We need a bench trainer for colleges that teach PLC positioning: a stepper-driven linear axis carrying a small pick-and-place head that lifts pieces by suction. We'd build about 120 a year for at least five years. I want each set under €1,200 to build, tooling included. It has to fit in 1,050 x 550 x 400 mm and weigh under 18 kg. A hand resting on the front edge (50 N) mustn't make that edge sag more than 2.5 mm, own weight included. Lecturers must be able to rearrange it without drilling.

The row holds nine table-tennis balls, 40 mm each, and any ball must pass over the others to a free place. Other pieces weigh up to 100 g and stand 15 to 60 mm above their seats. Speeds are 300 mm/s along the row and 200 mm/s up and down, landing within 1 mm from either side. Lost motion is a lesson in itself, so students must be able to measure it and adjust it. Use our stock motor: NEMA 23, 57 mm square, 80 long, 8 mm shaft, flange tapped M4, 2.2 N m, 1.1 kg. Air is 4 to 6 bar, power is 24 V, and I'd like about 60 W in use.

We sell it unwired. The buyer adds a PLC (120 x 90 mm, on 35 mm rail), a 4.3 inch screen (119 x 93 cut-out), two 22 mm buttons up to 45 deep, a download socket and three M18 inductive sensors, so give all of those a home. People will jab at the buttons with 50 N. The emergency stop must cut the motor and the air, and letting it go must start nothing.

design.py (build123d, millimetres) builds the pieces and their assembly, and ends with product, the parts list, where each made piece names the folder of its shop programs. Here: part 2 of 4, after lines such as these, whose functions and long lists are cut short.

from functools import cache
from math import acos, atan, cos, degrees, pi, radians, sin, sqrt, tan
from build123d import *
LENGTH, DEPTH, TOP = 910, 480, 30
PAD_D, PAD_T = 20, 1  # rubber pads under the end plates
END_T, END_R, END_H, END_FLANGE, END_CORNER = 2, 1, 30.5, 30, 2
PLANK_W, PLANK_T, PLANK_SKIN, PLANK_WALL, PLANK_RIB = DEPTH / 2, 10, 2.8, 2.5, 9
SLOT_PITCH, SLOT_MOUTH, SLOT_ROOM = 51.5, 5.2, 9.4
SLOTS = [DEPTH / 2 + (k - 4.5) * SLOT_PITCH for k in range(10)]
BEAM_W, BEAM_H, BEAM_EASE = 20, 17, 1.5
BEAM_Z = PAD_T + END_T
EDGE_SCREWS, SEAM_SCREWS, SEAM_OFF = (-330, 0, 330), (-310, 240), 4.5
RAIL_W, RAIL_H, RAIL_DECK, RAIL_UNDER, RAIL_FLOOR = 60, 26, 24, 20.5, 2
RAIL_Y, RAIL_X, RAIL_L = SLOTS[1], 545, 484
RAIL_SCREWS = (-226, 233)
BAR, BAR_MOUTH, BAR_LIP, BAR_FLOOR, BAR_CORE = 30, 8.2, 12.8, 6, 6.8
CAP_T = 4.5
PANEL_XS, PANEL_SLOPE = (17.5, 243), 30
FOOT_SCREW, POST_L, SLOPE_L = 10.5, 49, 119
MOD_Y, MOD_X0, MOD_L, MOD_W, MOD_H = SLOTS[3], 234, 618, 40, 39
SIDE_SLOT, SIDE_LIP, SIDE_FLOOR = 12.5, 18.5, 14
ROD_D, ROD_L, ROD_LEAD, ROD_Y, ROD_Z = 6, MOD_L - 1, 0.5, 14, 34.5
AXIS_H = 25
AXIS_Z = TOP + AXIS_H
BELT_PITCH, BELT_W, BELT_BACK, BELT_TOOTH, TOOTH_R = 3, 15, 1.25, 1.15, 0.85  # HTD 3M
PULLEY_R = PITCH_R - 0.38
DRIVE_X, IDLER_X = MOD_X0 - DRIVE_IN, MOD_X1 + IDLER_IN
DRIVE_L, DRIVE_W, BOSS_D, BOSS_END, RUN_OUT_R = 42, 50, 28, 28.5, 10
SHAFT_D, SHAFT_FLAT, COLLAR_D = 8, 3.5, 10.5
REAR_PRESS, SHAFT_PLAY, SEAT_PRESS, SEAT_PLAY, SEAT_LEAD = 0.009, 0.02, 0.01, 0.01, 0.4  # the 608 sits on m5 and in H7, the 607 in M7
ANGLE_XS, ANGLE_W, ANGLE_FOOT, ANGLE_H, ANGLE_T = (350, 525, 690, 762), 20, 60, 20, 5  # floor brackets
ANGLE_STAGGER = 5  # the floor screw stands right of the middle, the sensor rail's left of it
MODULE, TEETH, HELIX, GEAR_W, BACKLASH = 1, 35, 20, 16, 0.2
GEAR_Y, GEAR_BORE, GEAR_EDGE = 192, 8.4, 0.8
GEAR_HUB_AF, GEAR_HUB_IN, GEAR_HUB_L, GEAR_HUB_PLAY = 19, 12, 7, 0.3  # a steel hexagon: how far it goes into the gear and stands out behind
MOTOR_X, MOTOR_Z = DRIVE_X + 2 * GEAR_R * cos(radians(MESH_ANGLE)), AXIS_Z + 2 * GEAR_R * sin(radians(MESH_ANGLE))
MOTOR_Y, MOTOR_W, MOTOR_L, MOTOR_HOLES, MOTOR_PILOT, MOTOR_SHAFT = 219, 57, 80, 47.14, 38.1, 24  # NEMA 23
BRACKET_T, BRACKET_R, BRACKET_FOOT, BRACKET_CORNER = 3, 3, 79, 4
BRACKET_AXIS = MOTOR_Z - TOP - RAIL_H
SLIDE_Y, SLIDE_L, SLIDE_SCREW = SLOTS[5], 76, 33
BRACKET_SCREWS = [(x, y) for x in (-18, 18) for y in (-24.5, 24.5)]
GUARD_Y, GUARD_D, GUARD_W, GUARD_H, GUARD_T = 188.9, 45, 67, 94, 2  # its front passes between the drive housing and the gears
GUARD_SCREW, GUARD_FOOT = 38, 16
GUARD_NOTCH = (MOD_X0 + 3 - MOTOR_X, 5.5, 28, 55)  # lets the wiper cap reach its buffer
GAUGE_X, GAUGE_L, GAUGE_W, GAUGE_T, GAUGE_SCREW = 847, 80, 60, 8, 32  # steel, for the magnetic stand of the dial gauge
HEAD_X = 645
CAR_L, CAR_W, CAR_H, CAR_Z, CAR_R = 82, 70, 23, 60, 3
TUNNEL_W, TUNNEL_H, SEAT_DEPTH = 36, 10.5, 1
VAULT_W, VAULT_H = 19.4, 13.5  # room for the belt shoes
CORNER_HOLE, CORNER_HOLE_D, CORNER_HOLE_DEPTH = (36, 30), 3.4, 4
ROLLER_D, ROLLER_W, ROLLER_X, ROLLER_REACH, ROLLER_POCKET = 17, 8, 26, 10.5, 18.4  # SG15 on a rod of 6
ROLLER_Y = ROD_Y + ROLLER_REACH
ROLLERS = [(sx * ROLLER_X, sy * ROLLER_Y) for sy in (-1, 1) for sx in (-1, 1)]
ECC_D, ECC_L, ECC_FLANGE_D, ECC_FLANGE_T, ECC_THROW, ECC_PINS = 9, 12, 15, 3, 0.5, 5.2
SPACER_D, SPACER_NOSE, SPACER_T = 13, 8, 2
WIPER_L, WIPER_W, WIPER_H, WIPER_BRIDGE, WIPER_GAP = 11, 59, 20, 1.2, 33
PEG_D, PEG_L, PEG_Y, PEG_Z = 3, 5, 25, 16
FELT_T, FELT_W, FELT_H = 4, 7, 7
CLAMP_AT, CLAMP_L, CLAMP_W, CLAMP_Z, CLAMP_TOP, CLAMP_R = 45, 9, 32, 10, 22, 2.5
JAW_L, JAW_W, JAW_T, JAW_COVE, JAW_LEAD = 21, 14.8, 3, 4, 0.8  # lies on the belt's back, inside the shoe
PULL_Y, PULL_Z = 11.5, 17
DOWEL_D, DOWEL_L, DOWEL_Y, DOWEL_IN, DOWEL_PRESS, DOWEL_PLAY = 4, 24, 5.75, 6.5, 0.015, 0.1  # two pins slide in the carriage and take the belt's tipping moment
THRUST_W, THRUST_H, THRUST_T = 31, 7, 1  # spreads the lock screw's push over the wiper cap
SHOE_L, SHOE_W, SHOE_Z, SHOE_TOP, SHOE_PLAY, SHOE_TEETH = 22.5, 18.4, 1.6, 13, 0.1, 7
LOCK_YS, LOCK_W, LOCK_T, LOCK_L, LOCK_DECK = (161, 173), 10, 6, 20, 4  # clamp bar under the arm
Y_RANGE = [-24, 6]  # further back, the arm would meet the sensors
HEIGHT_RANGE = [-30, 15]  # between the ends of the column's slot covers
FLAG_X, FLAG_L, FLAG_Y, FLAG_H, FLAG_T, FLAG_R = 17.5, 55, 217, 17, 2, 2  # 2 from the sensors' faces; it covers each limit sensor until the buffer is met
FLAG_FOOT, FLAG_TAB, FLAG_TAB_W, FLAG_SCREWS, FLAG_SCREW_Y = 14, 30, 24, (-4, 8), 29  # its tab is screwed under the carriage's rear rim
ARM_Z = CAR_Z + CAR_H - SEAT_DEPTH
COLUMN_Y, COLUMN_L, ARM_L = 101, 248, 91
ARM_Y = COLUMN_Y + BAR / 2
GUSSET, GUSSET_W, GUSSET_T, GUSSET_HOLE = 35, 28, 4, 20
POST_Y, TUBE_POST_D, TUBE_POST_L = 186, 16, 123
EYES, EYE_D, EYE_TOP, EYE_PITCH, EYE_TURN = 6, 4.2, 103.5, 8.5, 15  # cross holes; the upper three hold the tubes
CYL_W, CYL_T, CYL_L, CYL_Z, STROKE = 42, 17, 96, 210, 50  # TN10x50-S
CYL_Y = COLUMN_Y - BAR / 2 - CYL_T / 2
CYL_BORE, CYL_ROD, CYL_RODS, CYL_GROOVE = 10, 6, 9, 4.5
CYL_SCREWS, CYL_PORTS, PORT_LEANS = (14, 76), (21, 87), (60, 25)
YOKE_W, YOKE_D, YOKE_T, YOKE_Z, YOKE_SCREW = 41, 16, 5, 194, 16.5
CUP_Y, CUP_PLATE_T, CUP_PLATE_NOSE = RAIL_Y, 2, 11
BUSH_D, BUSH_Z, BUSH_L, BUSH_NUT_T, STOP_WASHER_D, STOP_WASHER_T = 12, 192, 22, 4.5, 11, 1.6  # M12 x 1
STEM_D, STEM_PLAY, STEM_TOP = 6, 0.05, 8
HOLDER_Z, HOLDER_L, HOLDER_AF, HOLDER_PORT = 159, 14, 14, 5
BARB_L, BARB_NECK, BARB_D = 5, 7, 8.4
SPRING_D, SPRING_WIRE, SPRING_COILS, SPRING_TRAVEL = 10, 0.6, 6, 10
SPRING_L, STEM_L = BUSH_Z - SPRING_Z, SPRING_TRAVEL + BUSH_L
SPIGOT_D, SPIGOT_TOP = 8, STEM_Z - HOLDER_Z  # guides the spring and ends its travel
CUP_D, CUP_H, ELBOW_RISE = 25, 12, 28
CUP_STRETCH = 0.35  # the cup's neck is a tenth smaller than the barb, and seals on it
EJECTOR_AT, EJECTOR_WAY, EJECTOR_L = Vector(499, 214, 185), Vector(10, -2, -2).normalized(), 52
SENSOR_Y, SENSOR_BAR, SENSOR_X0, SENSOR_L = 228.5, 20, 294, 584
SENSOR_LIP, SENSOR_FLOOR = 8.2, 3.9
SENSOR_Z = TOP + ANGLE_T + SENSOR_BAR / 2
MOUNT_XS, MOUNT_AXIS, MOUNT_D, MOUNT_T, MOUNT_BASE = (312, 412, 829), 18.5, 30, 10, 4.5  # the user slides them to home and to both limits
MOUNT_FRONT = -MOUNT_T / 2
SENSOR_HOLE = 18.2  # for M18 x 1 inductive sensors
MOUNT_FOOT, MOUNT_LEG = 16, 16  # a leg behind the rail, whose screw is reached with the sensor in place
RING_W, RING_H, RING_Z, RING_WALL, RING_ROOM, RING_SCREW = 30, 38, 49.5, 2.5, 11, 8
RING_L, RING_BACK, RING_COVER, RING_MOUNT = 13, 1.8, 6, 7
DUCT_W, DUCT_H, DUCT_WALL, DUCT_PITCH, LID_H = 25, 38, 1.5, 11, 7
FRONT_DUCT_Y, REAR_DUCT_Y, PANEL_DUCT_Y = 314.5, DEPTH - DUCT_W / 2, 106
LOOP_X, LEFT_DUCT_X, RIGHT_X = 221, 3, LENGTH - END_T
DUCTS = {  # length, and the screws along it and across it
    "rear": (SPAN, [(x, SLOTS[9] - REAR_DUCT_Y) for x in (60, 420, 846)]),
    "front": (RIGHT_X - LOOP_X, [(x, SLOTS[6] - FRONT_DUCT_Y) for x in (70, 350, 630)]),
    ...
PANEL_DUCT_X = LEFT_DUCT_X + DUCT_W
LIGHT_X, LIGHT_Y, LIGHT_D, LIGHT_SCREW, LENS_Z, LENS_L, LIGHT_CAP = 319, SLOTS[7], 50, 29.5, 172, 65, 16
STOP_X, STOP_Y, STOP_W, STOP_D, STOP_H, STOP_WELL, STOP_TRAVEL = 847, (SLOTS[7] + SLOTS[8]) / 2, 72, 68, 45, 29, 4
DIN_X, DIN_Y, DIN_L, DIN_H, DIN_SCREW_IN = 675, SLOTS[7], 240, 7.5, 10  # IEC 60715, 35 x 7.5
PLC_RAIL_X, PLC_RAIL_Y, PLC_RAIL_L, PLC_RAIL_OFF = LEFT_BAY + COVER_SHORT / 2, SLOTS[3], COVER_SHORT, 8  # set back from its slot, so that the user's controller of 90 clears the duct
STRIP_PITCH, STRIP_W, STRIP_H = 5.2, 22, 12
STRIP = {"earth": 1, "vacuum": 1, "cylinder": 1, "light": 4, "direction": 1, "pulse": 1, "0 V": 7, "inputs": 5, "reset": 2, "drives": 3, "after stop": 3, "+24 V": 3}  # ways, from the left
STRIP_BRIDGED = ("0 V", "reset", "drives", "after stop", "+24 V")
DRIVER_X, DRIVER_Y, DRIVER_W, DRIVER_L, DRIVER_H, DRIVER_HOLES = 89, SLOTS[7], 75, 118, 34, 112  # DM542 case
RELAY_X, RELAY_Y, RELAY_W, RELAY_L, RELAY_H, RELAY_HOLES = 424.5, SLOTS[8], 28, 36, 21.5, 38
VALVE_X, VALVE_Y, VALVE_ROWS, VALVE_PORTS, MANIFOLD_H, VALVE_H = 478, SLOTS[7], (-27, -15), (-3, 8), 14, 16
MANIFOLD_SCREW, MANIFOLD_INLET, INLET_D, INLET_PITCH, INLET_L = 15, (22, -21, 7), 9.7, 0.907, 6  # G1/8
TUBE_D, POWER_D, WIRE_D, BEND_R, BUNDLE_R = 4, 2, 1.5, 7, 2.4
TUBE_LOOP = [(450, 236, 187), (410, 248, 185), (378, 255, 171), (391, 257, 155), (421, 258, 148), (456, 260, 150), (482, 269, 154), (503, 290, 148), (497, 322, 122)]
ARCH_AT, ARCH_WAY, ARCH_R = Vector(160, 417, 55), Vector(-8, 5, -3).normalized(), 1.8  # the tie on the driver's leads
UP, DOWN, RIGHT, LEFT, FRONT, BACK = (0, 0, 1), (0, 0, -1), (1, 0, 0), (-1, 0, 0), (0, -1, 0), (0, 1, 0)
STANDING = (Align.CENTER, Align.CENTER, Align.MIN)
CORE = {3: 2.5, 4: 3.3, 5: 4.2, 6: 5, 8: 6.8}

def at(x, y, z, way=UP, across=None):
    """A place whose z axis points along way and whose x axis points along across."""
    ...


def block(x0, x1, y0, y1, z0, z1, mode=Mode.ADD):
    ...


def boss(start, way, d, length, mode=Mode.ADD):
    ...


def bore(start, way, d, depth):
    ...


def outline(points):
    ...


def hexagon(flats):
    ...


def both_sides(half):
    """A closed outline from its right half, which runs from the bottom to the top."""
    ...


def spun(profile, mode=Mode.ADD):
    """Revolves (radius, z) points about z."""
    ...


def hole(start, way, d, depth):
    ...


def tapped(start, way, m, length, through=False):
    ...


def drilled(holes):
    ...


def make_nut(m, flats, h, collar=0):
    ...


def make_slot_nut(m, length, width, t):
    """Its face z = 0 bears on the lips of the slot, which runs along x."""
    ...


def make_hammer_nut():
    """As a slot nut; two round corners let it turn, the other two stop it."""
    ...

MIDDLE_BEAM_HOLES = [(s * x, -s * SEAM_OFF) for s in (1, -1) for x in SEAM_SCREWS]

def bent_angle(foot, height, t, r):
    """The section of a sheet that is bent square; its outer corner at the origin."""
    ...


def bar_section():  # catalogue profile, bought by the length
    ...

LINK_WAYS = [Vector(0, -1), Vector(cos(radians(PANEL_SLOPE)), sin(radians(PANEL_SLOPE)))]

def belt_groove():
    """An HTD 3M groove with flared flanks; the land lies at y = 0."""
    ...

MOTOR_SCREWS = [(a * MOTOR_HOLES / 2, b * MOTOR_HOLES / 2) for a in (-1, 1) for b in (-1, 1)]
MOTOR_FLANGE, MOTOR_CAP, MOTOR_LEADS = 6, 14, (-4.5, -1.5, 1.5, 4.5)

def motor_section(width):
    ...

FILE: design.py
def make_motor_stator():
    """The shaft points along +z from the flange at z = 0; +y is up."""
    w = MOTOR_W / 2
    with BuildPart() as part:
        with BuildSketch():
            RectangleRounded(MOTOR_W, MOTOR_W, 4)
        extrude(amount=-MOTOR_FLANGE)
        extrude(motor_section(MOTOR_W - 0.8), -MOTOR_L)
        for z in (0, MOTOR_CAP - MOTOR_L):  # the end caps stand a little proud of the stack
            extrude(Plane.XY.offset(z) * motor_section(MOTOR_W), -MOTOR_CAP)
        boss((0, 0, 0), UP, MOTOR_PILOT, 1.6)
        block(-8, 8, w - 1, w + 1, 2 - MOTOR_L, 10 - MOTOR_L)  # the leads' grommet
        bore((0, 0, 1.6), DOWN, SHAFT_D + 0.06, MOTOR_L - 2)
        bore((0, 0, -10), DOWN, 35.6, MOTOR_L - 20)
        for x, y in MOTOR_SCREWS:
            bore((x, y, 0), DOWN, 4, MOTOR_FLANGE)  # the motor is ordered with these tapped: it is held without nuts
    return part.part


def make_motor_rotor():
    with BuildPart() as part:
        boss((0, 0, MOTOR_SHAFT), DOWN, SHAFT_D - SHAFT_PLAY, MOTOR_SHAFT + MOTOR_L - 4)
        chamfer(part.edges().sort_by(Axis.Z)[-1], 0.5)
        boss((0, 0, -10.1), DOWN, 35, MOTOR_L - 20.2)
        block(SHAFT_FLAT, SHAFT_D, -SHAFT_D, SHAFT_D, MOTOR_Y - GEAR_Y - GEAR_W - GEAR_HUB_L, MOTOR_SHAFT, Mode.SUBTRACT)
    return part.part


BRACKET_H = BRACKET_AXIS + MOTOR_W / 2
BRACKET_Y = MOTOR_Y - BRACKET_T
BRACKET_PILOT = MOTOR_PILOT + 0.3
BRACKET_FOOT_HOLES = [(x, SLIDE_Y + y - BRACKET_Y) for x, y in BRACKET_SCREWS]
BRACKET_HOLES = [hole((x, 0, BRACKET_AXIS + z), BACK, 4.5, BRACKET_T + 1) for x, z in MOTOR_SCREWS]


def make_motor_bracket():
    with BuildPart() as part:
        extrude(Plane.YZ * bent_angle(BRACKET_FOOT, BRACKET_H, BRACKET_T, BRACKET_R), MOTOR_W / 2, both=True)
        fillet(part.edges().filter_by(Axis.Y).group_by(Axis.Z)[-1] + part.edges().filter_by(Axis.Z).group_by(Axis.Y)[-1], BRACKET_CORNER)
        bore((0, 0, BRACKET_AXIS), BACK, BRACKET_PILOT, BRACKET_T)  # NEMA 23
        drilled(BRACKET_HOLES)
        for x, y in BRACKET_FOOT_HOLES:
            bore((x, y, 0), UP, 4.5, BRACKET_T)
    return part.part


def make_gear_guard():
    """A hood over both gears, slotted for the drive housing's boss; the motor closes its rear."""
    w, foot, slot_y = GUARD_W / 2, GUARD_SCREW + 4, SLOTS[4] - GUARD_Y
    axis, r = DRIVE_X - MOTOR_X, BOSS_D / 2 + 1
    notch_x, notch_y, notch_z0, notch_z1 = GUARD_NOTCH
    with BuildPart() as part:
        block(-w, w, 0, GUARD_D, 0, GUARD_H)
        chamfer(part.faces().sort_by(Axis.Z)[-1].edges(), 1)
        block(-foot, foot, slot_y - GUARD_FOOT / 2, slot_y + GUARD_FOOT / 2, 0, UNIT_FOOT)
        block(GUARD_T - w, w - GUARD_T, GUARD_T, GUARD_D, 0, GUARD_H - GUARD_T, Mode.SUBTRACT)
        bore((axis, 0, AXIS_H), BACK, 2 * r, GUARD_T)
        block(axis - r, axis + r, 0, GUARD_T, 0, AXIS_H, Mode.SUBTRACT)
        block(notch_x, w, 0, notch_y, notch_z0, notch_z1, Mode.SUBTRACT)
        for s in (-1, 1):
            bore((s * GUARD_SCREW, slot_y, 0), UP, 4.5, UNIT_FOOT)
    return part.part


def make_gauge_plate():
    """Its screw heads are sunk, so that the stand can be set anywhere on it."""
    with BuildPart() as part:
        block(-GAUGE_L / 2, GAUGE_L / 2, -GAUGE_W / 2, GAUGE_W / 2, 0, GAUGE_T)
        chamfer(part.faces().sort_by(Axis.Z)[-1].edges(), 0.5)
        for s in (-1, 1):
            bore((s * GAUGE_SCREW, 0, 0), UP, 4.5, GAUGE_T)
            bore((s * GAUGE_SCREW, 0, GAUGE_T), DOWN, 8, GAUGE_T - UNIT_FOOT)
    return part.part


# ================================================================ carriage
ECCENTRICS = [(s * (ROLLER_X - ECC_THROW), -ROLLER_Y) for s in (-1, 1)]
LOCK_Y, Y_TRAVEL = sum(LOCK_YS) / 2, Y_RANGE[1] - Y_RANGE[0]
LOCK_MID = LOCK_Y + sum(Y_RANGE) / 2 - MOD_Y
LOCK_SLOT, LOCK_SLOT_W = LOCK_YS[1] - LOCK_YS[0] + Y_TRAVEL + 4.1, 4.5
LOCK_ROOM, LOCK_ROOM_R = (LOCK_W + 1, LOCK_L + Y_TRAVEL + 5), 3.5
LOCK_Z = CAR_H - SEAT_DEPTH - LOCK_DECK
SEAT_W = BAR + 0.2
CARRIAGE_HOLES = [
    *[tapped((s * CAR_L / 2, k * PULL_Y, PULL_Z), (-s, 0, 0), 4, 10) for s in (-1, 1) for k in (-1, 1)],
    *[hole((s * CAR_L / 2, k * PEG_Y, PEG_Z), (-s, 0, 0), PEG_D, PEG_L + 1) for s in (-1, 1) for k in (-1, 1)],
    *[hole((s * CAR_L / 2, k * DOWEL_Y, PULL_Z), (-s, 0, 0), DOWEL_D + DOWEL_PLAY, DOWEL_L - DOWEL_IN - 1) for s in (-1, 1) for k in (-1, 1)],
    *[tapped((x, FLAG_SCREW_Y, 0), UP, 4, 8) for x in FLAG_SCREWS],
    *[hole((s * CORNER_HOLE[0], CORNER_HOLE[1], CAR_H), DOWN, CORNER_HOLE_D, CORNER_HOLE_DEPTH) for s in (-1, 1)],
]


def make_carriage():
    with BuildPart() as part:
        with BuildSketch():
            RectangleRounded(CAR_L, CAR_W, CAR_R)
        extrude(amount=CAR_H)
        block(-CAR_L / 2, CAR_L / 2, -TUNNEL_W / 2, TUNNEL_W / 2, 0, TUNNEL_H, Mode.SUBTRACT)
        block(-CAR_L / 2, CAR_L / 2, -VAULT_W / 2, VAULT_W / 2, 0, VAULT_H, Mode.SUBTRACT)
        block(-SEAT_W / 2, SEAT_W / 2, -CAR_W / 2, CAR_W / 2, CAR_H - SEAT_DEPTH, CAR_H, Mode.SUBTRACT)  # guides the arm
        for x, y in ROLLERS:
            bore((x, y, 0), UP, ROLLER_POCKET, TUNNEL_H)
        for x, y in ROLLERS[2:]:
            bore((x, y, 0), UP, 5, CAR_H)
        for x, y in ECCENTRICS:
            bore((x, y, 0), UP, ECC_D, CAR_H)
            bore((x, y, CAR_H), DOWN, ECC_FLANGE_D + 0.4, ECC_FLANGE_T)
        with BuildSketch():
            with Locations((0, LOCK_MID)):
                RectangleRounded(*LOCK_ROOM, LOCK_ROOM_R)
        extrude(amount=LOCK_Z, mode=Mode.SUBTRACT)
        with BuildSketch():
            with Locations((0, LOCK_MID)):
                SlotOverall(LOCK_SLOT, LOCK_SLOT_W, rotation=90)
        extrude(amount=CAR_H, mode=Mode.SUBTRACT)
        drilled(CARRIAGE_HOLES)
    return part.part


def make_roller():
    with BuildPart() as part:
        boss((0, 0, 0), UP, ROLLER_D, ROLLER_W)
        bore((0, 0, 0), UP, SPACER_NOSE + 0.4, ROLLER_W)
        with Locations((0, 0, ROLLER_W / 2)):
            Torus(ROLLER_REACH + 0.1, ROD_D / 2 + 0.1, mode=Mode.SUBTRACT)
        for z, way in ((0, UP), (ROLLER_W, DOWN)):
            bore((0, 0, z), way, 14, 0.4)
    return part.part


ECC_PLAY = 0.04
ECCENTRIC_HOLES = [tapped((ECC_THROW, 0, 0), DOWN, 5, ECC_L, True), *[hole((0, s * ECC_PINS, 0), DOWN, 2, 1.2) for s in (-1, 1)]]


def make_eccentric_bush():
    r = (ECC_D - ECC_PLAY) / 2
    with BuildPart() as part:
        spun([(0, -ECC_L), (r - 0.4, -ECC_L), (r, 0.4 - ECC_L), (r, -ECC_FLANGE_T), (ECC_FLANGE_D / 2, -ECC_FLANGE_T), (ECC_FLANGE_D / 2, 0), (0, 0)])
        drilled(ECCENTRIC_HOLES)
    return part.part


SPACER_BORE = 5.2


def make_roller_spacer():
    r = SPACER_BORE / 2
    with BuildPart() as part:
        spun([(r, 0), (SPACER_NOSE / 2, 0), (SPACER_NOSE / 2, SPACER_T / 2), (SPACER_D / 2, SPACER_T / 2), (SPACER_D / 2, SPACER_T), (r, SPACER_T)])
    return part.part


ROD_H = TOP + ROD_Z - CAR_Z
FELT_Y = ROD_Y + ROD_D / 2 - 1


def make_wiper_cap():
    """x = 0 lies on the carriage's end, z = 0 level with its underside."""
    with BuildPart() as part:
        block(0, WIPER_L, -WIPER_W / 2, WIPER_W / 2, 0, WIPER_H)
        fillet(part.edges().filter_by(Axis.Z).group_by(Axis.X)[-1] + part.edges().filter_by(Axis.X).group_by(Axis.Z)[-1] + part.edges().filter_by(Axis.Y).group_by(Axis.X)[-1].group_by(Axis.Z)[-1], 2)
        block(WIPER_BRIDGE, WIPER_L, -WIPER_GAP / 2, WIPER_GAP / 2, 0, WIPER_H, Mode.SUBTRACT)
        block(0, WIPER_L, -WIPER_GAP / 2, WIPER_GAP / 2, 0, VAULT_H, Mode.SUBTRACT)
        block(0, WIPER_BRIDGE, -WIPER_GAP / 2, WIPER_GAP / 2, WIPER_H, CLAMP_TOP)
        for s in (-1, 1):
            bore((0, s * ROD_Y, ROD_H), RIGHT, ROD_D + 1, WIPER_L)
            for y in (PULL_Y, DOWEL_Y):
                bore((0, s * y, PULL_Z), RIGHT, 4.5, WIPER_BRIDGE)
            block(2, 2 + FELT_T, s * FELT_Y, s * (FELT_Y + FELT_W), ROD_H - FELT_H / 2, ROD_H + FELT_H / 2, Mode.SUBTRACT)
            boss((0, s * PEG_Y, PEG_Z), LEFT, PEG_D - 0.5, PEG_L)
        chamfer(part.edges().group_by(Axis.X)[0], 0.5)
    return part.part


def felt_outline():
    with BuildSketch() as sketch:
        Rectangle(FELT_W, FELT_H, align=(Align.MIN, Align.CENTER))
        with Locations((ROD_Y - FELT_Y, 0)):
            Circle(ROD_D / 2, mode=Mode.SUBTRACT)
    return sketch.sketch


def make_felt_wiper():
    with BuildPart() as part:
        extrude(felt_outline(), FELT_T)
    return part.part


LAND_H = AXIS_Z + PULLEY_R - CAR_Z
JAW_Z = round(LAND_H + BELT_BACK + SHOE_PLAY, 1)
COVE_AT = (JAW_W / 2 + JAW_COVE, CLAMP_Z - JAW_COVE)


def make_belt_clamp():
    """Its jaw reaches back into the shoe and keeps the belt down in the teeth; the shoe pushes on its face x = 0."""
    with BuildPart() as part:
        with BuildSketch(Plane.YZ) as head:
            with Locations((0, JAW_Z)):
                Rectangle(CLAMP_W, CLAMP_TOP - JAW_Z, align=(Align.CENTER, Align.MIN))
            fillet(head.vertices().group_by(Axis.Y)[-1], CLAMP_R)
            with Locations(*[(s * (COVE_AT[0] + CLAMP_W / 2), COVE_AT[1]) for s in (-1, 1)]):
                SlotCenterToCenter(CLAMP_W, 2 * JAW_COVE, mode=Mode.SUBTRACT)
        extrude(amount=CLAMP_L)
        block(-JAW_L, 0, -JAW_W / 2, JAW_W / 2, JAW_Z, JAW_Z + JAW_T)
        chamfer(part.faces().sort_by(Axis.X)[0].edges(), JAW_LEAD)
        for s in (-1, 1):
            bore((0, s * PULL_Y, PULL_Z), RIGHT, 4.5, CLAMP_L)
            bore((0, s * DOWEL_Y, PULL_Z), RIGHT, DOWEL_D - DOWEL_PRESS, DOWEL_IN + 0.5)
        bore((0, 0, PULL_Z), RIGHT, 4, CLAMP_L)  # M4, for the lock screw
    return part.part


def thrust_outline():
    with BuildSketch() as sketch:
        RectangleRounded(THRUST_W, THRUST_H, 2)
        with Locations(*[(s * y, 0) for s in (-1, 1) for y in (PULL_Y, DOWEL_Y)]):
            Circle(2.25, mode=Mode.SUBTRACT)
    return sketch.sketch


def make_thrust_plate():
    with BuildPart() as part:
        extrude(thrust_outline(), THRUST_T)
    return part.part


def make_belt_shoe():
    """A closed sleeve with a toothed floor: the belt's end slides in over the teeth and drops into them. The belt's pull only squeezes it against the clamp."""
    w, land = BELT_W / 2 + SHOE_PLAY, LAND_H - SHOE_PLAY
    with BuildPart() as part:
        block(-SHOE_L, 0, -SHOE_W / 2, SHOE_W / 2, SHOE_Z, SHOE_TOP)
        block(-SHOE_L, 0, -w, w, land, JAW_Z + JAW_T + SHOE_PLAY, Mode.SUBTRACT)
        for k in range(SHOE_TEETH + 1):
            extrude(Pos(-k * BELT_PITCH, 0, land) * (Plane.XZ * belt_groove()), w, both=True, mode=Mode.SUBTRACT)
    return part.part


LOCK_HOLES = [tapped((0, y - LOCK_Y, 0), DOWN, 4, LOCK_T, True) for y in LOCK_YS]


def make_clamp_bar():
    with BuildPart() as part:
        block(-LOCK_W / 2, LOCK_W / 2, -LOCK_L / 2, LOCK_L / 2, -LOCK_T, 0)
        drilled(LOCK_HOLES)
    return part.part


FLAG_TAB_X = FLAG_X - sum(FLAG_SCREWS) / 2
FLAG_HOLES = [(FLAG_X - x, FLAG_Y - MOD_Y - FLAG_SCREW_Y) for x in FLAG_SCREWS]
FLAG_CORNER = 4


def flag_foot():
    """From the bend forward; its x axis points left."""
    left = FLAG_TAB_X - FLAG_TAB_W / 2
    with BuildSketch() as sketch:
        Polygon((-FLAG_L / 2, 0), (FLAG_L / 2, 0), (FLAG_L / 2, FLAG_TAB), (left, FLAG_TAB), (left, FLAG_FOOT), (-FLAG_L / 2, FLAG_FOOT), align=None)
        fillet([v for v in sketch.vertices() if v.Y > 0], FLAG_CORNER)
        with Locations(*FLAG_HOLES):
            Circle(2.25, mode=Mode.SUBTRACT)
    return sketch.sketch


def make_sensor_flag():
    with BuildPart() as part:
        extrude(Plane.YZ * bent_angle(FLAG_TAB, FLAG_H, FLAG_T, FLAG_R), FLAG_L / 2, both=True)
        fillet(part.edges().filter_by(Axis.Y).group_by(Axis.Z)[-1], FLAG_CORNER)
        extrude(flag_foot(), FLAG_H, mode=Mode.INTERSECT)
    return part.part


# ================================================================ head
ARM_HOLES = [tapped((0, 0, 0), RIGHT, 8, 20), *[hole((y - ARM_Y, 0, BAR_FLOOR), DOWN, 4.5, 2 * BAR_FLOOR + 1) for y in LOCK_YS]]


def make_arm():
    with BuildPart() as part:
        extrude(Plane.YZ * bar_section(), ARM_L)
        drilled(ARM_HOLES)
    return part.part


COLUMN_HOLES = [tapped((COLUMN_L, 0, 0), LEFT, 8, 14), hole((BAR / 2, 0, BAR_FLOOR), DOWN, 6.5, 2 * BAR_FLOOR + 1)]  # the cross hole lets the key through


def make_column():
    with BuildPart() as part:
        extrude(Plane.YZ * bar_section(), COLUMN_L)
        drilled(COLUMN_HOLES)
    return part.part


def make_gusset():
    with BuildPart() as part:
        extrude(Plane.YZ * outline([(0, 0), (GUSSET, 0), (GUSSET, 6), (6, GUSSET), (0, GUSSET)]), GUSSET_W / 2, both=True)
        block(3 - GUSSET_W / 2, GUSSET_W / 2 - 3, GUSSET_T, GUSSET, GUSSET_T, GUSSET, Mode.SUBTRACT)
        bore((0, GUSSET_HOLE, 0), UP, 6, GUSSET_T)
        bore((0, 0, GUSSET_HOLE), BACK, 6, GUSSET_T)
    return part.part


TUBE_POST_HOLES = [tapped((0, 0, 0), UP, 5, 10)]
EYE_HOLES = [hole((TUBE_POST_D / 2, 0, EYE_TOP - k * EYE_PITCH), LEFT, EYE_D, TUBE_POST_D + 1) for k in range(EYES)]


def make_tube_post():
    r = TUBE_POST_D / 2
    with BuildPart() as part:
        spun([(0, 0), (r - 0.4, 0), (r, 0.4), (r, TUBE_POST_L - 0.4), (r - 0.4, TUBE_POST_L), (0, TUBE_POST_L)])
        drilled(TUBE_POST_HOLES + EYE_HOLES)
    return part.part


PISTON_L, PISTON_Z = 8, 26  # the lower end of the piston's run


def make_cylinder_body():
    """z = 0 is its rod end; the groove for switches is in its front."""
    t, w, top = CYL_T / 2, CYL_W / 2, PISTON_Z + PISTON_L + STROKE
    with BuildPart() as part:
        block(-w, w, -t, t, 0, CYL_L)
        chamfer(part.edges().filter_by(Axis.Z), 0.5)
        block(-3.5, 3.5, -t, CYL_GROOVE - t, 0, CYL_L, Mode.SUBTRACT)
        for s in (-1, 1):
            bore((s * CYL_RODS, 0, 0), UP, CYL_ROD + 0.06, PISTON_Z)
            bore((s * CYL_RODS, 0, PISTON_Z), UP, CYL_BORE, top - PISTON_Z)
            bore((s * CYL_RODS, 0, top), UP, CYL_ROD, 5)
            bore((s * CYL_RODS, 0, PISTON_Z), DOWN, CYL_ROD + 2, 7)
            bore((s * 17, -t, 45), BACK, 3.4, CYL_T)
            bore((s * 17, -t, 45), BACK, 6, 3)
        for z in CYL_SCREWS:
            bore((0, -t, z), BACK, 3.4, CYL_T)
        for z in CYL_PORTS:
            bore((w, 0, z), LEFT, 5, 5)  # M5
            bore((w, 0, z), LEFT, 1.6, w + CYL_RODS)
    return part.part


def make_cylinder_rods():
    piston = CYL_Z + PISTON_Z + STROKE - YOKE_Z
    with BuildPart() as part:
        block(-YOKE_W / 2, YOKE_W / 2, -YOKE_D / 2, YOKE_D / 2, 0, YOKE_T)
        chamfer(part.edges().filter_by(Axis.Z), 0.5)
        for s in (-1, 1):
            boss((s * CYL_RODS, 0, YOKE_T), UP, CYL_ROD, piston - YOKE_T)
            boss((s * CYL_RODS, 0, piston), UP, CYL_BORE - 0.06, PISTON_L)
            bore((s * YOKE_SCREW, 0, 0), UP, 3.4, YOKE_T)
            bore((s * YOKE_SCREW, 0, 0), UP, 6, 3)
    return part.part


CYL_BAR_W, CYL_BAR_T, CYL_BAR_L = 12, 4.2, CYL_SCREWS[1] - CYL_SCREWS[0] + 10
CYL_KEY_W, CYL_KEY_H = BAR_MOUTH - 0.2, 1.8  # lower than the slot's lips are thick, so that the screws clamp them
CYL_BAR_Z = CYL_Z + sum(CYL_SCREWS) / 2
CYL_BAR_HOLES = [tapped((CYL_Z + z - CYL_BAR_Z, 0, CYL_KEY_H), DOWN, 3, CYL_BAR_T + CYL_KEY_H, True) for z in CYL_SCREWS]


def make_cylinder_bar():  # it lies in the column's slot, whose mouth keeps its tongue upright
    with BuildPart() as part:
        block(-CYL_BAR_L / 2, CYL_BAR_L / 2, -CYL_BAR_W / 2, CYL_BAR_W / 2, -CYL_BAR_T, 0)
        block(-CYL_BAR_L / 2, CYL_BAR_L / 2, -CYL_KEY_W / 2, CYL_KEY_W / 2, 0, CYL_KEY_H)
        drilled(CYL_BAR_HOLES)
    return part.part


BANJO_Z, BANJO_REACH, ELBOW_Z, ELBOW_REACH = 7, 21, 4.5, 20


def make_flow_needle():
    with BuildPart() as part:
        spun([(0, -4), (2.5, -4), (2.5, 0), (4, 0), (4, 1.5), (3, 1.5), (3, 12), (3.4, 12), (3.4, 17), (1.5, 17), (1.5, 20.5), (3.5, 20.5), (3.5, 22.3),
              (2, 22.3), (2, 23), (3.5, 23), (3.5, 28.4), (2.9, 29), (0, 29)])
        extrude(Plane.XY.offset(12) * hexagon(8), 4)
        with Locations((0, 0, 26)):
            with PolarLocations(3.6, 16):
                Cylinder(0.35, 6, mode=Mode.SUBTRACT)
        block(-4, 4, -0.4, 0.4, 28, 29, Mode.SUBTRACT)
        bore((0, 0, -4), UP, 2, BANJO_Z + 5)
        bore((0, 0, BANJO_Z), RIGHT, 1.8, 3)
    return part.part


def push_in(z, d, reach):
    """A push-in socket for tube 4, along +x."""
    boss((0, 0, z), RIGHT, 6.5, 7)
    boss((6, 0, z), RIGHT, d, reach - 9)
    boss((reach - 3, 0, z), RIGHT, 6.5, 2)
    boss((reach - 1.5, 0, z), RIGHT, d - 0.5, 1.5)
    bore((reach, 0, z), LEFT, TUBE_D + 0.1, 12)
    bore((0, 0, z), RIGHT, 2, reach)


def make_flow_banjo():
    with BuildPart() as part:
        boss((0, 0, 1.5), UP, 10, 10.5)
        push_in(BANJO_Z, 10, BANJO_REACH)
        bore((0, 0, 0), UP, 6, 13)
    return part.part


def make_vacuum_elbow():
    with BuildPart() as part:
        spun([(0, -3.5), (2.5, -3.5), (2.5, 0), (3.8, 0), (3.8, 7), (2.5, 8.5), (0, 8.5)])
        push_in(ELBOW_Z, 8.5, ELBOW_REACH)
        bore((0, 0, -3.5), UP, 2, ELBOW_Z + 4.5)
    return part.part


def cup_plate_outline():
    """About the middle of the rod plate; two slots take it round the rods."""
    w, d, cup = YOKE_W / 2, YOKE_D / 2, CUP_Y - CYL_Y
    nose = cup - CUP_PLATE_NOSE
    with BuildSketch() as sketch:
        Polygon(*both_sides([(7, nose), (11, nose + 4), (11, -d - 4), (15, -d), (w, -d), (w, d)]), align=None)
        with Locations((-CYL_RODS, d), (CYL_RODS, d)):
            SlotCenterToCenter(2 * d, CYL_ROD + 1, rotation=90, mode=Mode.SUBTRACT)
        with Locations((-YOKE_SCREW, 0), (YOKE_SCREW, 0)):
            Circle(1.7, mode=Mode.SUBTRACT)
        with Locations((0, cup)):
            Circle(BUSH_D / 2 + 0.15, mode=Mode.SUBTRACT)
    return sketch.sketch


def make_cup_plate():
    with BuildPart() as part:
        extrude(cup_plate_outline(), CUP_PLATE_T)
    return part.part


def make_stem_bush():  # M12 x 1 outside
    r, bore_r = BUSH_D / 2, STEM_D / 2
    with BuildPart() as part:
        spun([(bore_r + 0.3, 0), (r - 0.7, 0), (r, 0.7), (r, BUSH_L - 0.7), (r - 0.7, BUSH_L), (bore_r + 0.3, BUSH_L), (bore_r, BUSH_L - 0.3), (bore_r, 0.3)])
    return part.part


BARB = [(BARB_NECK / 2, -BARB_L), (BARB_D / 2, 2 - BARB_L), (BARB_D / 2, -2.5), (BARB_NECK / 2, -2.5), (BARB_NECK / 2, 0)]
HOLDER_THREAD = 5


def make_stem():
    """The sliding part of the level compensator: barb, hexagon with its M5 port, rod, stop washer and nut."""
    r, top = (STEM_D - STEM_PLAY) / 2, SPIGOT_TOP + STEM_L
    with BuildPart() as part:
        extrude(hexagon(HOLDER_AF), HOLDER_L)
        spun([(0, -BARB_L), *BARB, (SPIGOT_D / 2, 0), (SPIGOT_D / 2, SPIGOT_TOP), (r, SPIGOT_TOP), (r, top), (STOP_WASHER_D / 2, top), (STOP_WASHER_D / 2, top + STOP_WASHER_T),
              (2, top + STOP_WASHER_T), (2, top + STEM_TOP - 0.5), (1.5, top + STEM_TOP), (0, top + STEM_TOP)])
        add(Pos(0, 0, top + STOP_WASHER_T) * make_nut(4, 7, 3.2, 1.8))
        bore((0, 0, -BARB_L), UP, CORE[4], BARB_L + HOLDER_PORT + 2)
        bore((0, -HOLDER_AF / 2, HOLDER_PORT), BACK, 5, HOLDER_THREAD)
        bore((0, -HOLDER_AF / 2, HOLDER_PORT), BACK, CORE[4], HOLDER_AF / 2)
    return part.part


def make_cup_spring():
    """Free length 28: it presses with 2 N as fitted, and with 4.3 at the end of the stroke."""
    with BuildPart() as part:
        with BuildLine() as coil:
            Helix((SPRING_L - SPRING_WIRE) / SPRING_COILS, SPRING_L - SPRING_WIRE, (SPRING_D - SPRING_WIRE) / 2, (0, 0, SPRING_WIRE / 2))
        with BuildSketch(Plane(coil.line @ 0, z_dir=coil.line % 0)):
            Circle(SPRING_WIRE / 2)
        sweep(is_frenet=True)
    return part.part


def make_suction_cup():
    """It comes down on pieces that stand 43 to 53 above the pockets; the height setting makes that 13 to 68 (a table-tennis ball stands 35)."""
    r = CUP_D / 2
    with BuildPart() as part:
        spun([*[(u - CUP_STRETCH, z) for u, z in BARB], (8, 0), (8, -3.5), (6.6, -5), (6.6, -6), (r, 0.5 - CUP_H), (r, -CUP_H), (r - 1, -CUP_H), (5, -7.5), (2, -7), (2, -BARB_L)])
    return part.part


def make_ejector():
    with BuildPart() as part:
        spun([(2.05, 0), (5.5, 0), (5.5, 1.5), (4, 1.5), (4, 2.5), (6.4, 2.5), (6.4, EJECTOR_L - 2.5), (4, EJECTOR_L - 2.5), (4, EJECTOR_L - 1.5), (5.5, EJECTOR_L - 1.5), (5.5, EJECTOR_L),
              (2.05, EJECTOR_L), (2.05, EJECTOR_L - 12), (1, EJECTOR_L - 12), (1, 20), (0.35, 16), (2.05, 12)])
        bore((0, -7, 30), BACK, 2, 14)  # exhaust
    return part.part


# ================================================================ sensor rail
def sensor_bar_section():  # catalogue profile 20 x 20, slot 5, bought by the length
    m, face = SLOT_MOUTH / 2, SENSOR_BAR / 2
    slot = both_sides([(2.8, SENSOR_FLOOR), (5.5, 6.6), (5.5, SENSOR_LIP), (m, SENSOR_LIP), (m, face)])
    with BuildSketch() as sketch:
        RectangleRounded(SENSOR_BAR, SENSOR_BAR, 1.5)
        for k in range(4):
            Polygon(*slot, align=None, rotation=90 * k, mode=Mode.SUBTRACT)
        Circle(CORE[5] / 2, mode=Mode.SUBTRACT)
    return sketch.sketch


SENSOR_SCREWS = [x - ANGLE_STAGGER for x in ANGLE_XS[1:3]]
SENSOR_SINK_D = 8
SENSOR_HOLES = [tapped((0, 0, 0), RIGHT, 5, 11), tapped((SENSOR_L, 0, 0), LEFT, 5, 11)]


def make_sensor_rail():
    with BuildPart() as part:
        extrude(Plane.YZ * sensor_bar_section(), SENSOR_L)
        drilled(SENSOR_HOLES)
        for x in SENSOR_SCREWS:
            bore((x - SENSOR_X0, 0, SENSOR_FLOOR), UP, SENSOR_SINK_D, SENSOR_BAR)
            bore((x - SENSOR_X0, 0, SENSOR_FLOOR), DOWN, 4.5, SENSOR_BAR)
    return part.part

def make_sensor_holder():
    r, waist, back = MOUNT_D / 2, 11, SENSOR_BAR / 2
    with BuildPart() as part:
        with BuildSketch(Plane.XZ.offset(-MOUNT_FRONT)):
            with BuildLine():
                Polyline((-r - 2.5, MOUNT_BASE), (-r - 2.5, 0), (r + 2.5, 0), (r + 2.5, MOUNT_BASE))
                for s in (-1, 1):
                    TangentArc((s * r, waist), (s * (r + 2.5), MOUNT_BASE), tangent=(0, -1))
                    Line((s * r, waist), (s * r, MOUNT_AXIS))
                ThreePointArc((r, MOUNT_AXIS), (0, MOUNT_AXIS + r), (-r, MOUNT_AXIS))
            make_face()
        extrude(amount=-MOUNT_T)
        chamfer([e for e in part.edges() if e.center().Z > MOUNT_BASE and abs(e.center().Y - MOUNT_FRONT - MOUNT_T / 2) > 1], 0.8)
        block(-MOUNT_FOOT / 2, MOUNT_FOOT / 2, 0, back + MOUNT_BASE, 0, MOUNT_BASE - 0.5)
        block(-MOUNT_FOOT / 2, MOUNT_FOOT / 2, back, back + MOUNT_BASE, -MOUNT_LEG, 0)
        bore((0, MOUNT_FRONT, MOUNT_AXIS), BACK, SENSOR_HOLE, MOUNT_T)
        bore((0, back, -SENSOR_BAR / 2), BACK, 4.5, MOUNT_BASE)
    return part.part


def ring_outline():
    with BuildSketch() as sketch:
        SlotOverall(RING_H, RING_W + 2, rotation=90)
        Rectangle(RING_W, RING_H, mode=Mode.INTERSECT)
    return sketch.sketch


def make_end_ring():
    """A cup that is open toward +z; the key reaches its screw through the far wall."""
    with BuildPart() as part:
        extrude(ring_outline(), RING_L)
        chamfer(part.edges().group_by(Axis.Z)[0] + part.edges().group_by(Axis.Z)[-1], 0.6)
        with BuildSketch(Plane.XY.offset(RING_BACK)):
            SlotOverall(RING_H - 2 * RING_WALL, 2 * RING_ROOM, rotation=90)
        extrude(amount=RING_L, mode=Mode.SUBTRACT)
        bore((-RING_ROOM, SENSOR_Z - RING_Z, RING_MOUNT), RIGHT, 9.8, 2 * RING_ROOM)  # seats for the screw's head
        bore((-RING_W / 2, SENSOR_Z - RING_Z, RING_MOUNT), RIGHT, 5.5, RING_W)
        bore((0, RING_SCREW, 0), UP, 3.4, RING_BACK)
        bore((0, -RING_SCREW, 0), UP, 4.3, RING_BACK)
    return part.part


def make_ring_cover():
    with BuildPart() as part:
        extrude(ring_outline(), -RING_COVER)
        chamfer(part.edges().group_by(Axis.Z)[0] + part.edges().group_by(Axis.Z)[-1], 0.6)
        bore((0, RING_SCREW, 0), DOWN, 4, RING_COVER - 1)  # heat-set insert
        boss((0, -RING_SCREW, 0), UP, 3.9, RING_BACK - 0.2)  # keeps it from turning
    return part.part


# ================================================================ ducts and electrics
def duct_slot(k):
    return (k + 0.5) * DUCT_PITCH


@cache
def make_duct(name):
    length, screws = DUCTS[name]
    w, t, h = DUCT_W / 2, DUCT_WALL, DUCT_H - 1.2
    half = [(0, 0), (w, 0), (w, 28.5), (w - 1.8, 30.5), (w - 1.8, 32.6), (w - 1.2, 32.6), (w - 1.2, h), (w - 3.2, h), (w - 3.2, 29.8), (w - t, 27.9), (w - t, t), (0, t)]
    finger = both_sides([(1.6, 10), (2.3, 10.7), (2.3, 26), (1, 28.3), (2.3, 30.6), (2.3, DUCT_H)])
    with BuildPart() as part:
        extrude(Plane.YZ * outline(both_sides(half)), length)
        with BuildSketch(Plane.XZ):
            with Locations(*[(duct_slot(k), 0) for k in range(int(length // DUCT_PITCH))]):
                Polygon(*finger, align=None)
        extrude(amount=DUCT_W, both=True, mode=Mode.SUBTRACT)
        for x, y in screws:
            bore((x, y, 0), UP, 4.5, t)
    return part.part


@cache
def make_duct_lid(name):
    w, low = DUCT_W / 2, DUCT_H - LID_H
    half = [(0, DUCT_H - 1.2), (w - 1.2, DUCT_H - 1.2), (w - 1.2, 32.6), (w - 1.6, 32.6), (w - 1.2, low), (w, low), (w, DUCT_H - 0.8), (w - 0.8, DUCT_H), (0, DUCT_H)]
    with BuildPart() as part:
        extrude(Plane.YZ * outline(both_sides(half)), DUCTS[name][0])
    return part.part


UNIT_FOOT = 3  # the flanges of light, driver, relay and gear guard, and the steel under the gauge plate's screw heads
SEAL_T, SEAL_SQUEEZE, LIGHT_OUTLET = 1, 0.25, 16
LENS_THREAD, LENS_SPIGOT, LENS_BORE = 45, 7, 41  # the lens screws into the stem and the cap into the lens, M45 x 1


def make_light_stem():
    r = LIGHT_D / 2
    with BuildPart() as part:
        spun([(21, 0), (35, 0), (35, UNIT_FOOT), (24.5, UNIT_FOOT), (24.5, 60), (22.5, 62), (13.5, 62), (13.5, 84), (14.2, 84), (14.8, 95), (16, 106), (18, 117),
              (r, LENS_Z - 2), (r, LENS_Z - SEAL_T), (LENS_BORE / 2, LENS_Z - SEAL_T), (LENS_BORE / 2, LENS_Z - 12), (15.5, 117), (11.5, 84), (11.5, 58), (21, 58)])
        bore((0, 0, LENS_Z - LENS_SPIGOT), UP, LENS_THREAD, LENS_SPIGOT)
        for s in (-1, 1):
            bore((s * LIGHT_SCREW, 0, 0), UP, 4.5, UNIT_FOOT)
        bore((0, 0, LIGHT_OUTLET), FRONT, 6, r)
    return part.part


def make_light_lens():
    r, ribs = LIGHT_D / 2, 24
    step = LENS_L / ribs
    with BuildPart() as part:
        spun([(0, 0), *[p for k in range(ribs) for p in ((r - 0.25, k * step), (r, (k + 0.5) * step))], (r - 0.25, LENS_L), (0, LENS_L)])
        boss((0, 0, -LENS_SPIGOT), UP, LENS_THREAD, LENS_SPIGOT)
        bore((0, 0, -LENS_SPIGOT), UP, LENS_BORE, LENS_L + LENS_SPIGOT)
        bore((0, 0, LENS_L + SEAL_T - LENS_SPIGOT), UP, LENS_THREAD, LENS_SPIGOT)
    return part.part


def make_light_cap():
    with BuildPart() as part:
        boss((0, 0, 0), UP, LIGHT_D, LIGHT_CAP)
        fillet(part.edges().sort_by(Axis.Z)[-1], 8)
        boss((0, 0, -LENS_SPIGOT), UP, LENS_THREAD, LENS_SPIGOT)
        bore((0, 0, -LENS_SPIGOT), UP, LENS_BORE, LENS_SPIGOT + LIGHT_CAP - 6)
    return part.part


STOP_FLOOR, STOP_INLET, STOP_COLLAR, STOP_SEAM, STOP_PAD = 3, 12, 9, 24, (46, 31)


def make_stop_box():
    with BuildPart() as part:
        with BuildSketch():
            RectangleRounded(STOP_W, STOP_D, 3)
        extrude(amount=STOP_H)
        fillet(part.edges().group_by(Axis.Z)[-1], 1)
        with BuildSketch(Plane.XY.offset(STOP_SEAM)):  # between box and lid
            Rectangle(STOP_W + 2, STOP_D + 2)
            RectangleRounded(STOP_W - 1, STOP_D - 1, 2.5, mode=Mode.SUBTRACT)
        extrude(amount=0.5, mode=Mode.SUBTRACT)
        with BuildSketch(Plane.XZ.offset(STOP_D / 2 - 1)):  # a pad for further glands
            with Locations((0, STOP_FLOOR)):
                RectangleRounded(*STOP_PAD, 5, align=(Align.CENTER, Align.MIN))
        extrude(amount=2)
        spun([(0, STOP_H), (29, STOP_H), (27, STOP_H + 2), (22.5, STOP_H + 3), (22, STOP_H + STOP_COLLAR), (19.5, STOP_H + STOP_COLLAR), (19.5, STOP_H + 3), (0, STOP_H + 3)])
        with BuildSketch(Plane.XY.offset(STOP_FLOOR)):
            Rectangle(STOP_W - 5, STOP_D - 5)
            with GridLocations(2 * STOP_WELL, SLOT_PITCH, 2, 2):
                Rectangle(15, 15, mode=Mode.SUBTRACT)
        extrude(amount=STOP_H - 2 * STOP_FLOOR, mode=Mode.SUBTRACT)
        block(-10, 10, -15, 15, 5, STOP_H - STOP_FLOOR)  # contact block
        with BuildSketch(Plane.XY.offset(STOP_FLOOR)):
            with GridLocations(2 * STOP_WELL, SLOT_PITCH, 2, 2):
                SlotOverall(10, 8.5)
        extrude(amount=STOP_H, mode=Mode.SUBTRACT)
        with GridLocations(2 * STOP_WELL, SLOT_PITCH, 2, 2):
            Cylinder(2.25, 2 * STOP_FLOOR, mode=Mode.SUBTRACT)
        boss((-STOP_W / 2, 0, STOP_INLET), LEFT, 14, 9)  # gland
        bore((-STOP_W / 2 - 9, 0, STOP_INLET), RIGHT, 4.2, 13)
    return part.part


def make_stop_collar():
    with BuildPart() as part:
        spun([(0, 0), (15, 0), (15, 20), (6.03, 20), (6.03, 4), (0, 4)])
    return part.part


def make_stop_button():
    """z = 0 is the underside of its collar."""
    with BuildPart() as part:
        spun([(0, 4 + STOP_TRAVEL), (6, 4 + STOP_TRAVEL), (6, 26), (15.3, 26), (15.3, 9), (17.3, 9), (17.3, 25), (20.3, 32), (20.3, 37.5), (19, 39.5), (10, 40.7), (0, 41)])
        with Locations((0, 0, 30)):
            with PolarLocations(21.6, 20):
                Cylinder(2.4, 9, mode=Mode.SUBTRACT)
    return part.part


def make_mounting_rail(length, screw_y=0):
    with BuildPart() as part:
        extrude(Plane.YZ * outline(both_sides([(0, 0), (13.5, 0), (13.5, DIN_H - 1), (17.5, DIN_H - 1), (17.5, DIN_H), (12.5, DIN_H), (12.5, 1.5), (0, 1.5)])), length / 2, both=True)
        for s in (-1, 1):
            bore((s * (length / 2 - DIN_SCREW_IN), screw_y, 0), UP, 4.5, 2)
    return part.part


STRIP_WAYS, STRIP_INLET = sum(STRIP.values()), 6
FIRST_WAY = {name: sum(list(STRIP.values())[:k]) for k, name in enumerate(STRIP)}


def strip_way(k):
    return (k - (STRIP_WAYS - 1) / 2) * STRIP_PITCH


def make_terminal_strip():
    end = STRIP_WAYS * STRIP_PITCH / 2
    with BuildPart() as part:
        block(-end, end, -STRIP_W / 2, STRIP_W / 2, 0, STRIP_H)
        foot = [(0, 0), (17.5, 0), (17.5, -1), (16.9, -1), (17.6, -3), (19.2, -3), (19.2, 2), (0, 2)]
        extrude(Plane.YZ * outline(both_sides(foot)), end, both=True)
        with GridLocations(STRIP_PITCH, 12, STRIP_WAYS, 2):
            with Locations((0, 0, STRIP_H)):
                Cylinder(1.8, 5, mode=Mode.SUBTRACT)
        with Locations(*[at(strip_way(k), s * STRIP_W / 2, STRIP_INLET, (0, -s, 0)) for k in range(STRIP_WAYS) for s in (-1, 1)]):
            Cylinder(1.8, 6, align=STANDING, mode=Mode.SUBTRACT)
        for name in STRIP_BRIDGED:  # plug-in bridges
            block(strip_way(FIRST_WAY[name]) - 1.5, strip_way(FIRST_WAY[name] + STRIP[name] - 1) + 1.5, -1.5, 1.5, STRIP_H, STRIP_H + 1)
    return part.part


RELAY_TABS = [(x, z) for z in (5, 10.5, 16) for x in (-6, 6)]  # coil, holding contact, power contact


def make_stop_relay():
    with BuildPart() as part:
        block(-RELAY_W / 2, RELAY_W / 2, -RELAY_L / 2, RELAY_L / 2, 0, RELAY_H)
        with BuildSketch():
            SlotCenterToCenter(RELAY_HOLES, 10)
            with GridLocations(RELAY_HOLES, 1, 2, 1):
                Circle(2.25, mode=Mode.SUBTRACT)
        extrude(amount=UNIT_FOOT)
        for x, z in RELAY_TABS:  # flat tabs in their insulated receptacles
            block(x - 3.5, x + 3.5, -RELAY_L / 2 - 8, -RELAY_L / 2, z - 2, z + 2)
            bore((x, -RELAY_L / 2 - 8, z), BACK, 2.4, 5)
    return part.part


DRIVER_PLUG, DRIVER_INLET, PLUG_PITCH, PLUG_MOUTH = 10, 14, 5, 3.6  # a pole takes two wires
DRIVER_POLES = ("B-", "B+", "A-", "A+", "+V", "GND", "ENA-", "ENA+", "DIR-", "DIR+", "PUL-", "PUL+")  # DM542, over both plugs from the right
MOTOR_POLES = ("B-", "A+", "B+", "A-")  # of the motor's blue, black, red and green leads


def make_stepper_driver():
    w, body = DRIVER_W / 2, DRIVER_HOLES / 2 - 5
    with BuildPart() as part:
        block(-w, w, -DRIVER_L / 2, DRIVER_L / 2, 0, UNIT_FOOT)
        block(-w, w, -body, body, UNIT_FOOT, DRIVER_H)
        for k in range(6):
            block(-w, 8 - w, -body, body, 5 + 5 * k, 7.5 + 5 * k, Mode.SUBTRACT)  # cooling fins
        with BuildSketch():
            with GridLocations(1, DRIVER_HOLES + 6, 1, 2):
                SlotCenterToCenter(6, 4.5, rotation=90)
        extrude(amount=UNIT_FOOT, mode=Mode.SUBTRACT)
    return part.part


def make_driver_plug():
    with BuildPart() as part:
        block(0, DRIVER_PLUG, -16, 16, -5, 7)
        with GridLocations(1, PLUG_PITCH, 1, 6):
            with Locations((DRIVER_PLUG / 2, 0, 7)):
                Cylinder(1.7, 4, mode=Mode.SUBTRACT)
        for k in range(6):
            bore((DRIVER_PLUG, (k - 2.5) * PLUG_PITCH, 0), LEFT, PLUG_MOUTH, 5)
    return part.part


def make_valve_manifold():
    with BuildPart() as part:
        block(-22, 22, -35, 7, 0, MANIFOLD_H)
        for s in (-1, 1):
            bore((s * MANIFOLD_SCREW, 0, 0), UP, 4.5, MANIFOLD_H)
            boss((s * 10, 7, 7), BACK, 8, 12)  # exhaust silencers
        bore(MANIFOLD_INLET, LEFT, INLET_D, INLET_L + 2)
        bore(MANIFOLD_INLET, LEFT, 4, 34)
    return part.part


def make_dump_valve():
    """Its outlet is screwed into the manifold; the supply comes from above in a tube of 6."""
    with BuildPart() as part:
        boss((-INLET_L, 0, 0), RIGHT, INLET_D, INLET_L)
        boss((0, 0, 0), RIGHT, 13, 4)
        block(4, 43, -8, 8, -6.5, 6.5)
        block(5, 28, -8, 8, 6.5, 20.5)  # coil
        boss((36, 0, 6.5), UP, 11, 14)
        boss((16, 8, 0), BACK, 8, 10)  # exhaust silencer
        bore((36, 0, 20.5), DOWN, 6, 13)
        bore((36, 0, 8), DOWN, 4, 10)
        bore((-INLET_L, 0, 0), RIGHT, 4, INLET_L + 36)
    return part.part


FITTING_H = 13


def make_solenoid_valve():
    with BuildPart() as part:
        block(-20, 22, -5, 5, 0, VALVE_H)
        block(-50, -20, -5, 5, 1, VALVE_H + 2)  # coil
        for x in VALVE_PORTS:
            boss((x, 0, VALVE_H), UP, 9, FITTING_H)
            bore((x, 0, VALVE_H + FITTING_H), DOWN, TUBE_D, 11)
    return part.part


def make_blanking_plug():
    with BuildPart() as part:
        boss((0, 0, 0), DOWN, TUBE_D, 11)
        boss((0, 0, 0), UP, 6, 3)
    return part.part


@cache
def make_cable_tie(r):
    """Drawn tight round a bundle of that radius, its lock toward +x."""
    with BuildPart() as part:
        Cylinder(r + 1, 2.5)
        block(r, r + 4, -2.2, 2.2, -2.2, 2.2)
        Cylinder(r, 5, mode=Mode.SUBTRACT)
    return part.part


# ================================================================ assembly
if __name__ == "__main__":
    def flipped(place):
        """The same place at the other side of the table."""
        return Pos(LENGTH, DEPTH) * Rot(0, 0, 180) * place

    table_nut, bar_nut, side_nut = make_hammer_nut(), make_slot_nut(5, 12, 14, 4), make_slot_nut(5, 10, 10, 4)
    m3_nut = make_nut(3, 5.5, 2.4)
    nut_z = TOP - PLANK_WALL
    plank_at = Pos(LENGTH / 2, 0, TOP - PLANK_T)
    edge_beam_at = Pos(LENGTH / 2, BEAM_W / 2, BEAM_Z)
    end_at = at(0, DEPTH / 2, PAD_T, UP, FRONT)
    edge_screws = [(LENGTH / 2 + x, y) for y in (SLOTS[0], SLOTS[9]) for x in EDGE_SCREWS]
    beam_screws = edge_screws + [(LENGTH / 2 + x, DEPTH / 2 + y) for x, y in MIDDLE_BEAM_HOLES]

    duct_at = {
        "rear": [Pos(END_T, REAR_DUCT_Y, TOP)],
        "front": [Pos(LOOP_X, FRONT_DUCT_Y, TOP)],
        "cross": [at(x, FRONT_DUCT_Y + DUCT_W / 2, TOP, UP, BACK) for x in (LOOP_X + DUCT_W / 2, RIGHT_X - DUCT_W / 2)],
        "left": [at(LEFT_DUCT_X + DUCT_W / 2, PANEL_DUCT_Y - DUCT_W / 2, TOP, UP, BACK)],
        "panel": [Pos(PANEL_DUCT_X, PANEL_DUCT_Y, TOP)],
        "bay": [Pos(PANEL_DUCT_X, FRONT_DUCT_Y, TOP)],
    }
    all_ducts = [(name.capitalize(), k + 1) for name in DUCTS for k in range(len(duct_at[name]))]
    duct_screws = [tuple((place * Pos(x, y)).position)[:2] for name in DUCTS for place in duct_at[name] for x, y in DUCTS[name][1]]
    duct_screws += [(x + s * (length / 2 - DIN_SCREW_IN), y) for x, y, length in ((DIN_X, DIN_Y, DIN_L), (PLC_RAIL_X, PLC_RAIL_Y, PLC_RAIL_L)) for s in (-1, 1)]
    profile_screws = [
        *[(RAIL_X + x, RAIL_Y) for x in RAIL_SCREWS],
        *[(x + s * FOOT_SCREW, RAIL_Y) for x in PANEL_XS for s in (-1, 1)],
        *[(MOTOR_X + s * SLIDE_SCREW, SLIDE_Y) for s in (-1, 1)],
    ]
    unit_screws = [
        *[(LIGHT_X + s * LIGHT_SCREW, LIGHT_Y) for s in (-1, 1)],
        *[(STOP_X + s * STOP_WELL, STOP_Y + s * SLOT_PITCH / 2) for s in (-1, 1)],
        *[(DRIVER_X + s * DRIVER_HOLES / 2, DRIVER_Y) for s in (-1, 1)],
        *[(RELAY_X + s * RELAY_HOLES / 2, RELAY_Y) for s in (-1, 1)],
        *[(MOTOR_X + s * GUARD_SCREW, SLOTS[4]) for s in (-1, 1)],
        *[(GAUGE_X + s * GAUGE_SCREW, RAIL_Y) for s in (-1, 1)],
    ]
    floor_screws = [(x + ANGLE_STAGGER, SLOTS[4]) for x in ANGLE_XS]
    valve_screws = [(VALVE_X + s * MANIFOLD_SCREW, VALVE_Y) for s in (-1, 1)]
    table_nuts = duct_screws + profile_screws + unit_screws + floor_screws + valve_screws

    slope, normal = (0, *tuple(LINK_WAYS[1])[:2]), (0, -LINK_WAYS[1].Y, LINK_WAYS[1].X)
    knee_z = TOP + RAIL_DECK + POST_L
    slope_at = [at(x, RAIL_Y, knee_z, normal, slope) for x in PANEL_XS]  # its y axis points left
    sides = (-1, 1)

    module_at = Pos(MOD_X0, MOD_Y, TOP)
    drive_at, idler_at = at(DRIVE_X, MOD_Y, AXIS_Z, BACK, LEFT), at(IDLER_X, MOD_Y, AXIS_Z, BACK)
    gear_at = [at(DRIVE_X, GEAR_Y, AXIS_Z, BACK), at(MOTOR_X, GEAR_Y, MOTOR_Z, BACK)]
    hub_at = [gear_at[0] * Rot(0, 0, 90), gear_at[1] * Rot(0, 0, -90)]
    motor_at = at(MOTOR_X, MOTOR_Y, MOTOR_Z, FRONT)
    slot_z = TOP + SIDE_SLOT
    ends = [Pos(HEAD_X, MOD_Y, CAR_Z) * Rot(0, 0, turn) for turn in (180, 0)]
    rollers = [(HEAD_X + x, MOD_Y + y) for x, y in ROLLERS]

    arm_mid, arm_top = ARM_Z + BAR / 2, ARM_Z + BAR
    column_top, column_front = ARM_Z + COLUMN_L, COLUMN_Y - BAR / 2
    cover_top = column_top + CAP_T
    cover_stops = [CYL_BAR_Z + s * CYL_BAR_L / 2 + end for s, end in zip(sides, HEIGHT_RANGE)]
    flow_at = [at(HEAD_X + CYL_W / 2, CYL_Y, CYL_Z + z, RIGHT, (0, sin(radians(a)), -cos(radians(a)))) for z, a in zip(CYL_PORTS, PORT_LEANS)]
    elbow_at = at(HEAD_X, CUP_Y - HOLDER_AF / 2, HOLDER_Z + HOLDER_PORT, FRONT, (cos(radians(ELBOW_RISE)), 0, sin(radians(ELBOW_RISE))))
    post_at = Pos(HEAD_X, POST_Y, arm_top) * Rot(0, 0, EYE_TURN)
    ejector_at = Plane(EJECTOR_AT, z_dir=EJECTOR_WAY).location

    sensor_top = SENSOR_Z + SENSOR_BAR / 2
    ring_xs = (SENSOR_X0 - RING_W / 2, SENSOR_X0 + SENSOR_L + RING_W / 2)
    ring_at = [at(x, SENSOR_Y + RING_MOUNT, RING_Z, FRONT) for x in ring_xs]
    light_at = Pos(LIGHT_X, LIGHT_Y, TOP)
    stop_top = TOP + STOP_H + 3
    plug_xs = (DRIVER_X + 20, DRIVER_X - 20)  # motor and supply; signals
    arch = Plane(ARCH_AT, x_dir=ARCH_WAY.cross(Vector(UP)), z_dir=ARCH_WAY)
    dump_at = Pos(VALVE_X, VALVE_Y, TOP) * Pos(*MANIFOLD_INLET)
    valve_ports = [Vector(VALVE_X + x, VALVE_Y + y, TOP + MANIFOLD_H + VALVE_H + FITTING_H) for y in VALVE_ROWS for x in VALVE_PORTS]

    loop = [Vector(p) for p in TUBE_LOOP]
    loop_ways = [(loop[min(k + 1, len(loop) - 1)] - loop[max(k - 1, 0)]).normalized() for k in range(len(loop))]

    def beside(station, tube):
        """The way from the middle of the bundle to one of its three tubes."""
        side, turn = loop_ways[station].cross(Vector(BACK)).normalized(), radians(120 * tube + 30)
        return side * cos(turn) + loop_ways[station].cross(side) * sin(turn)
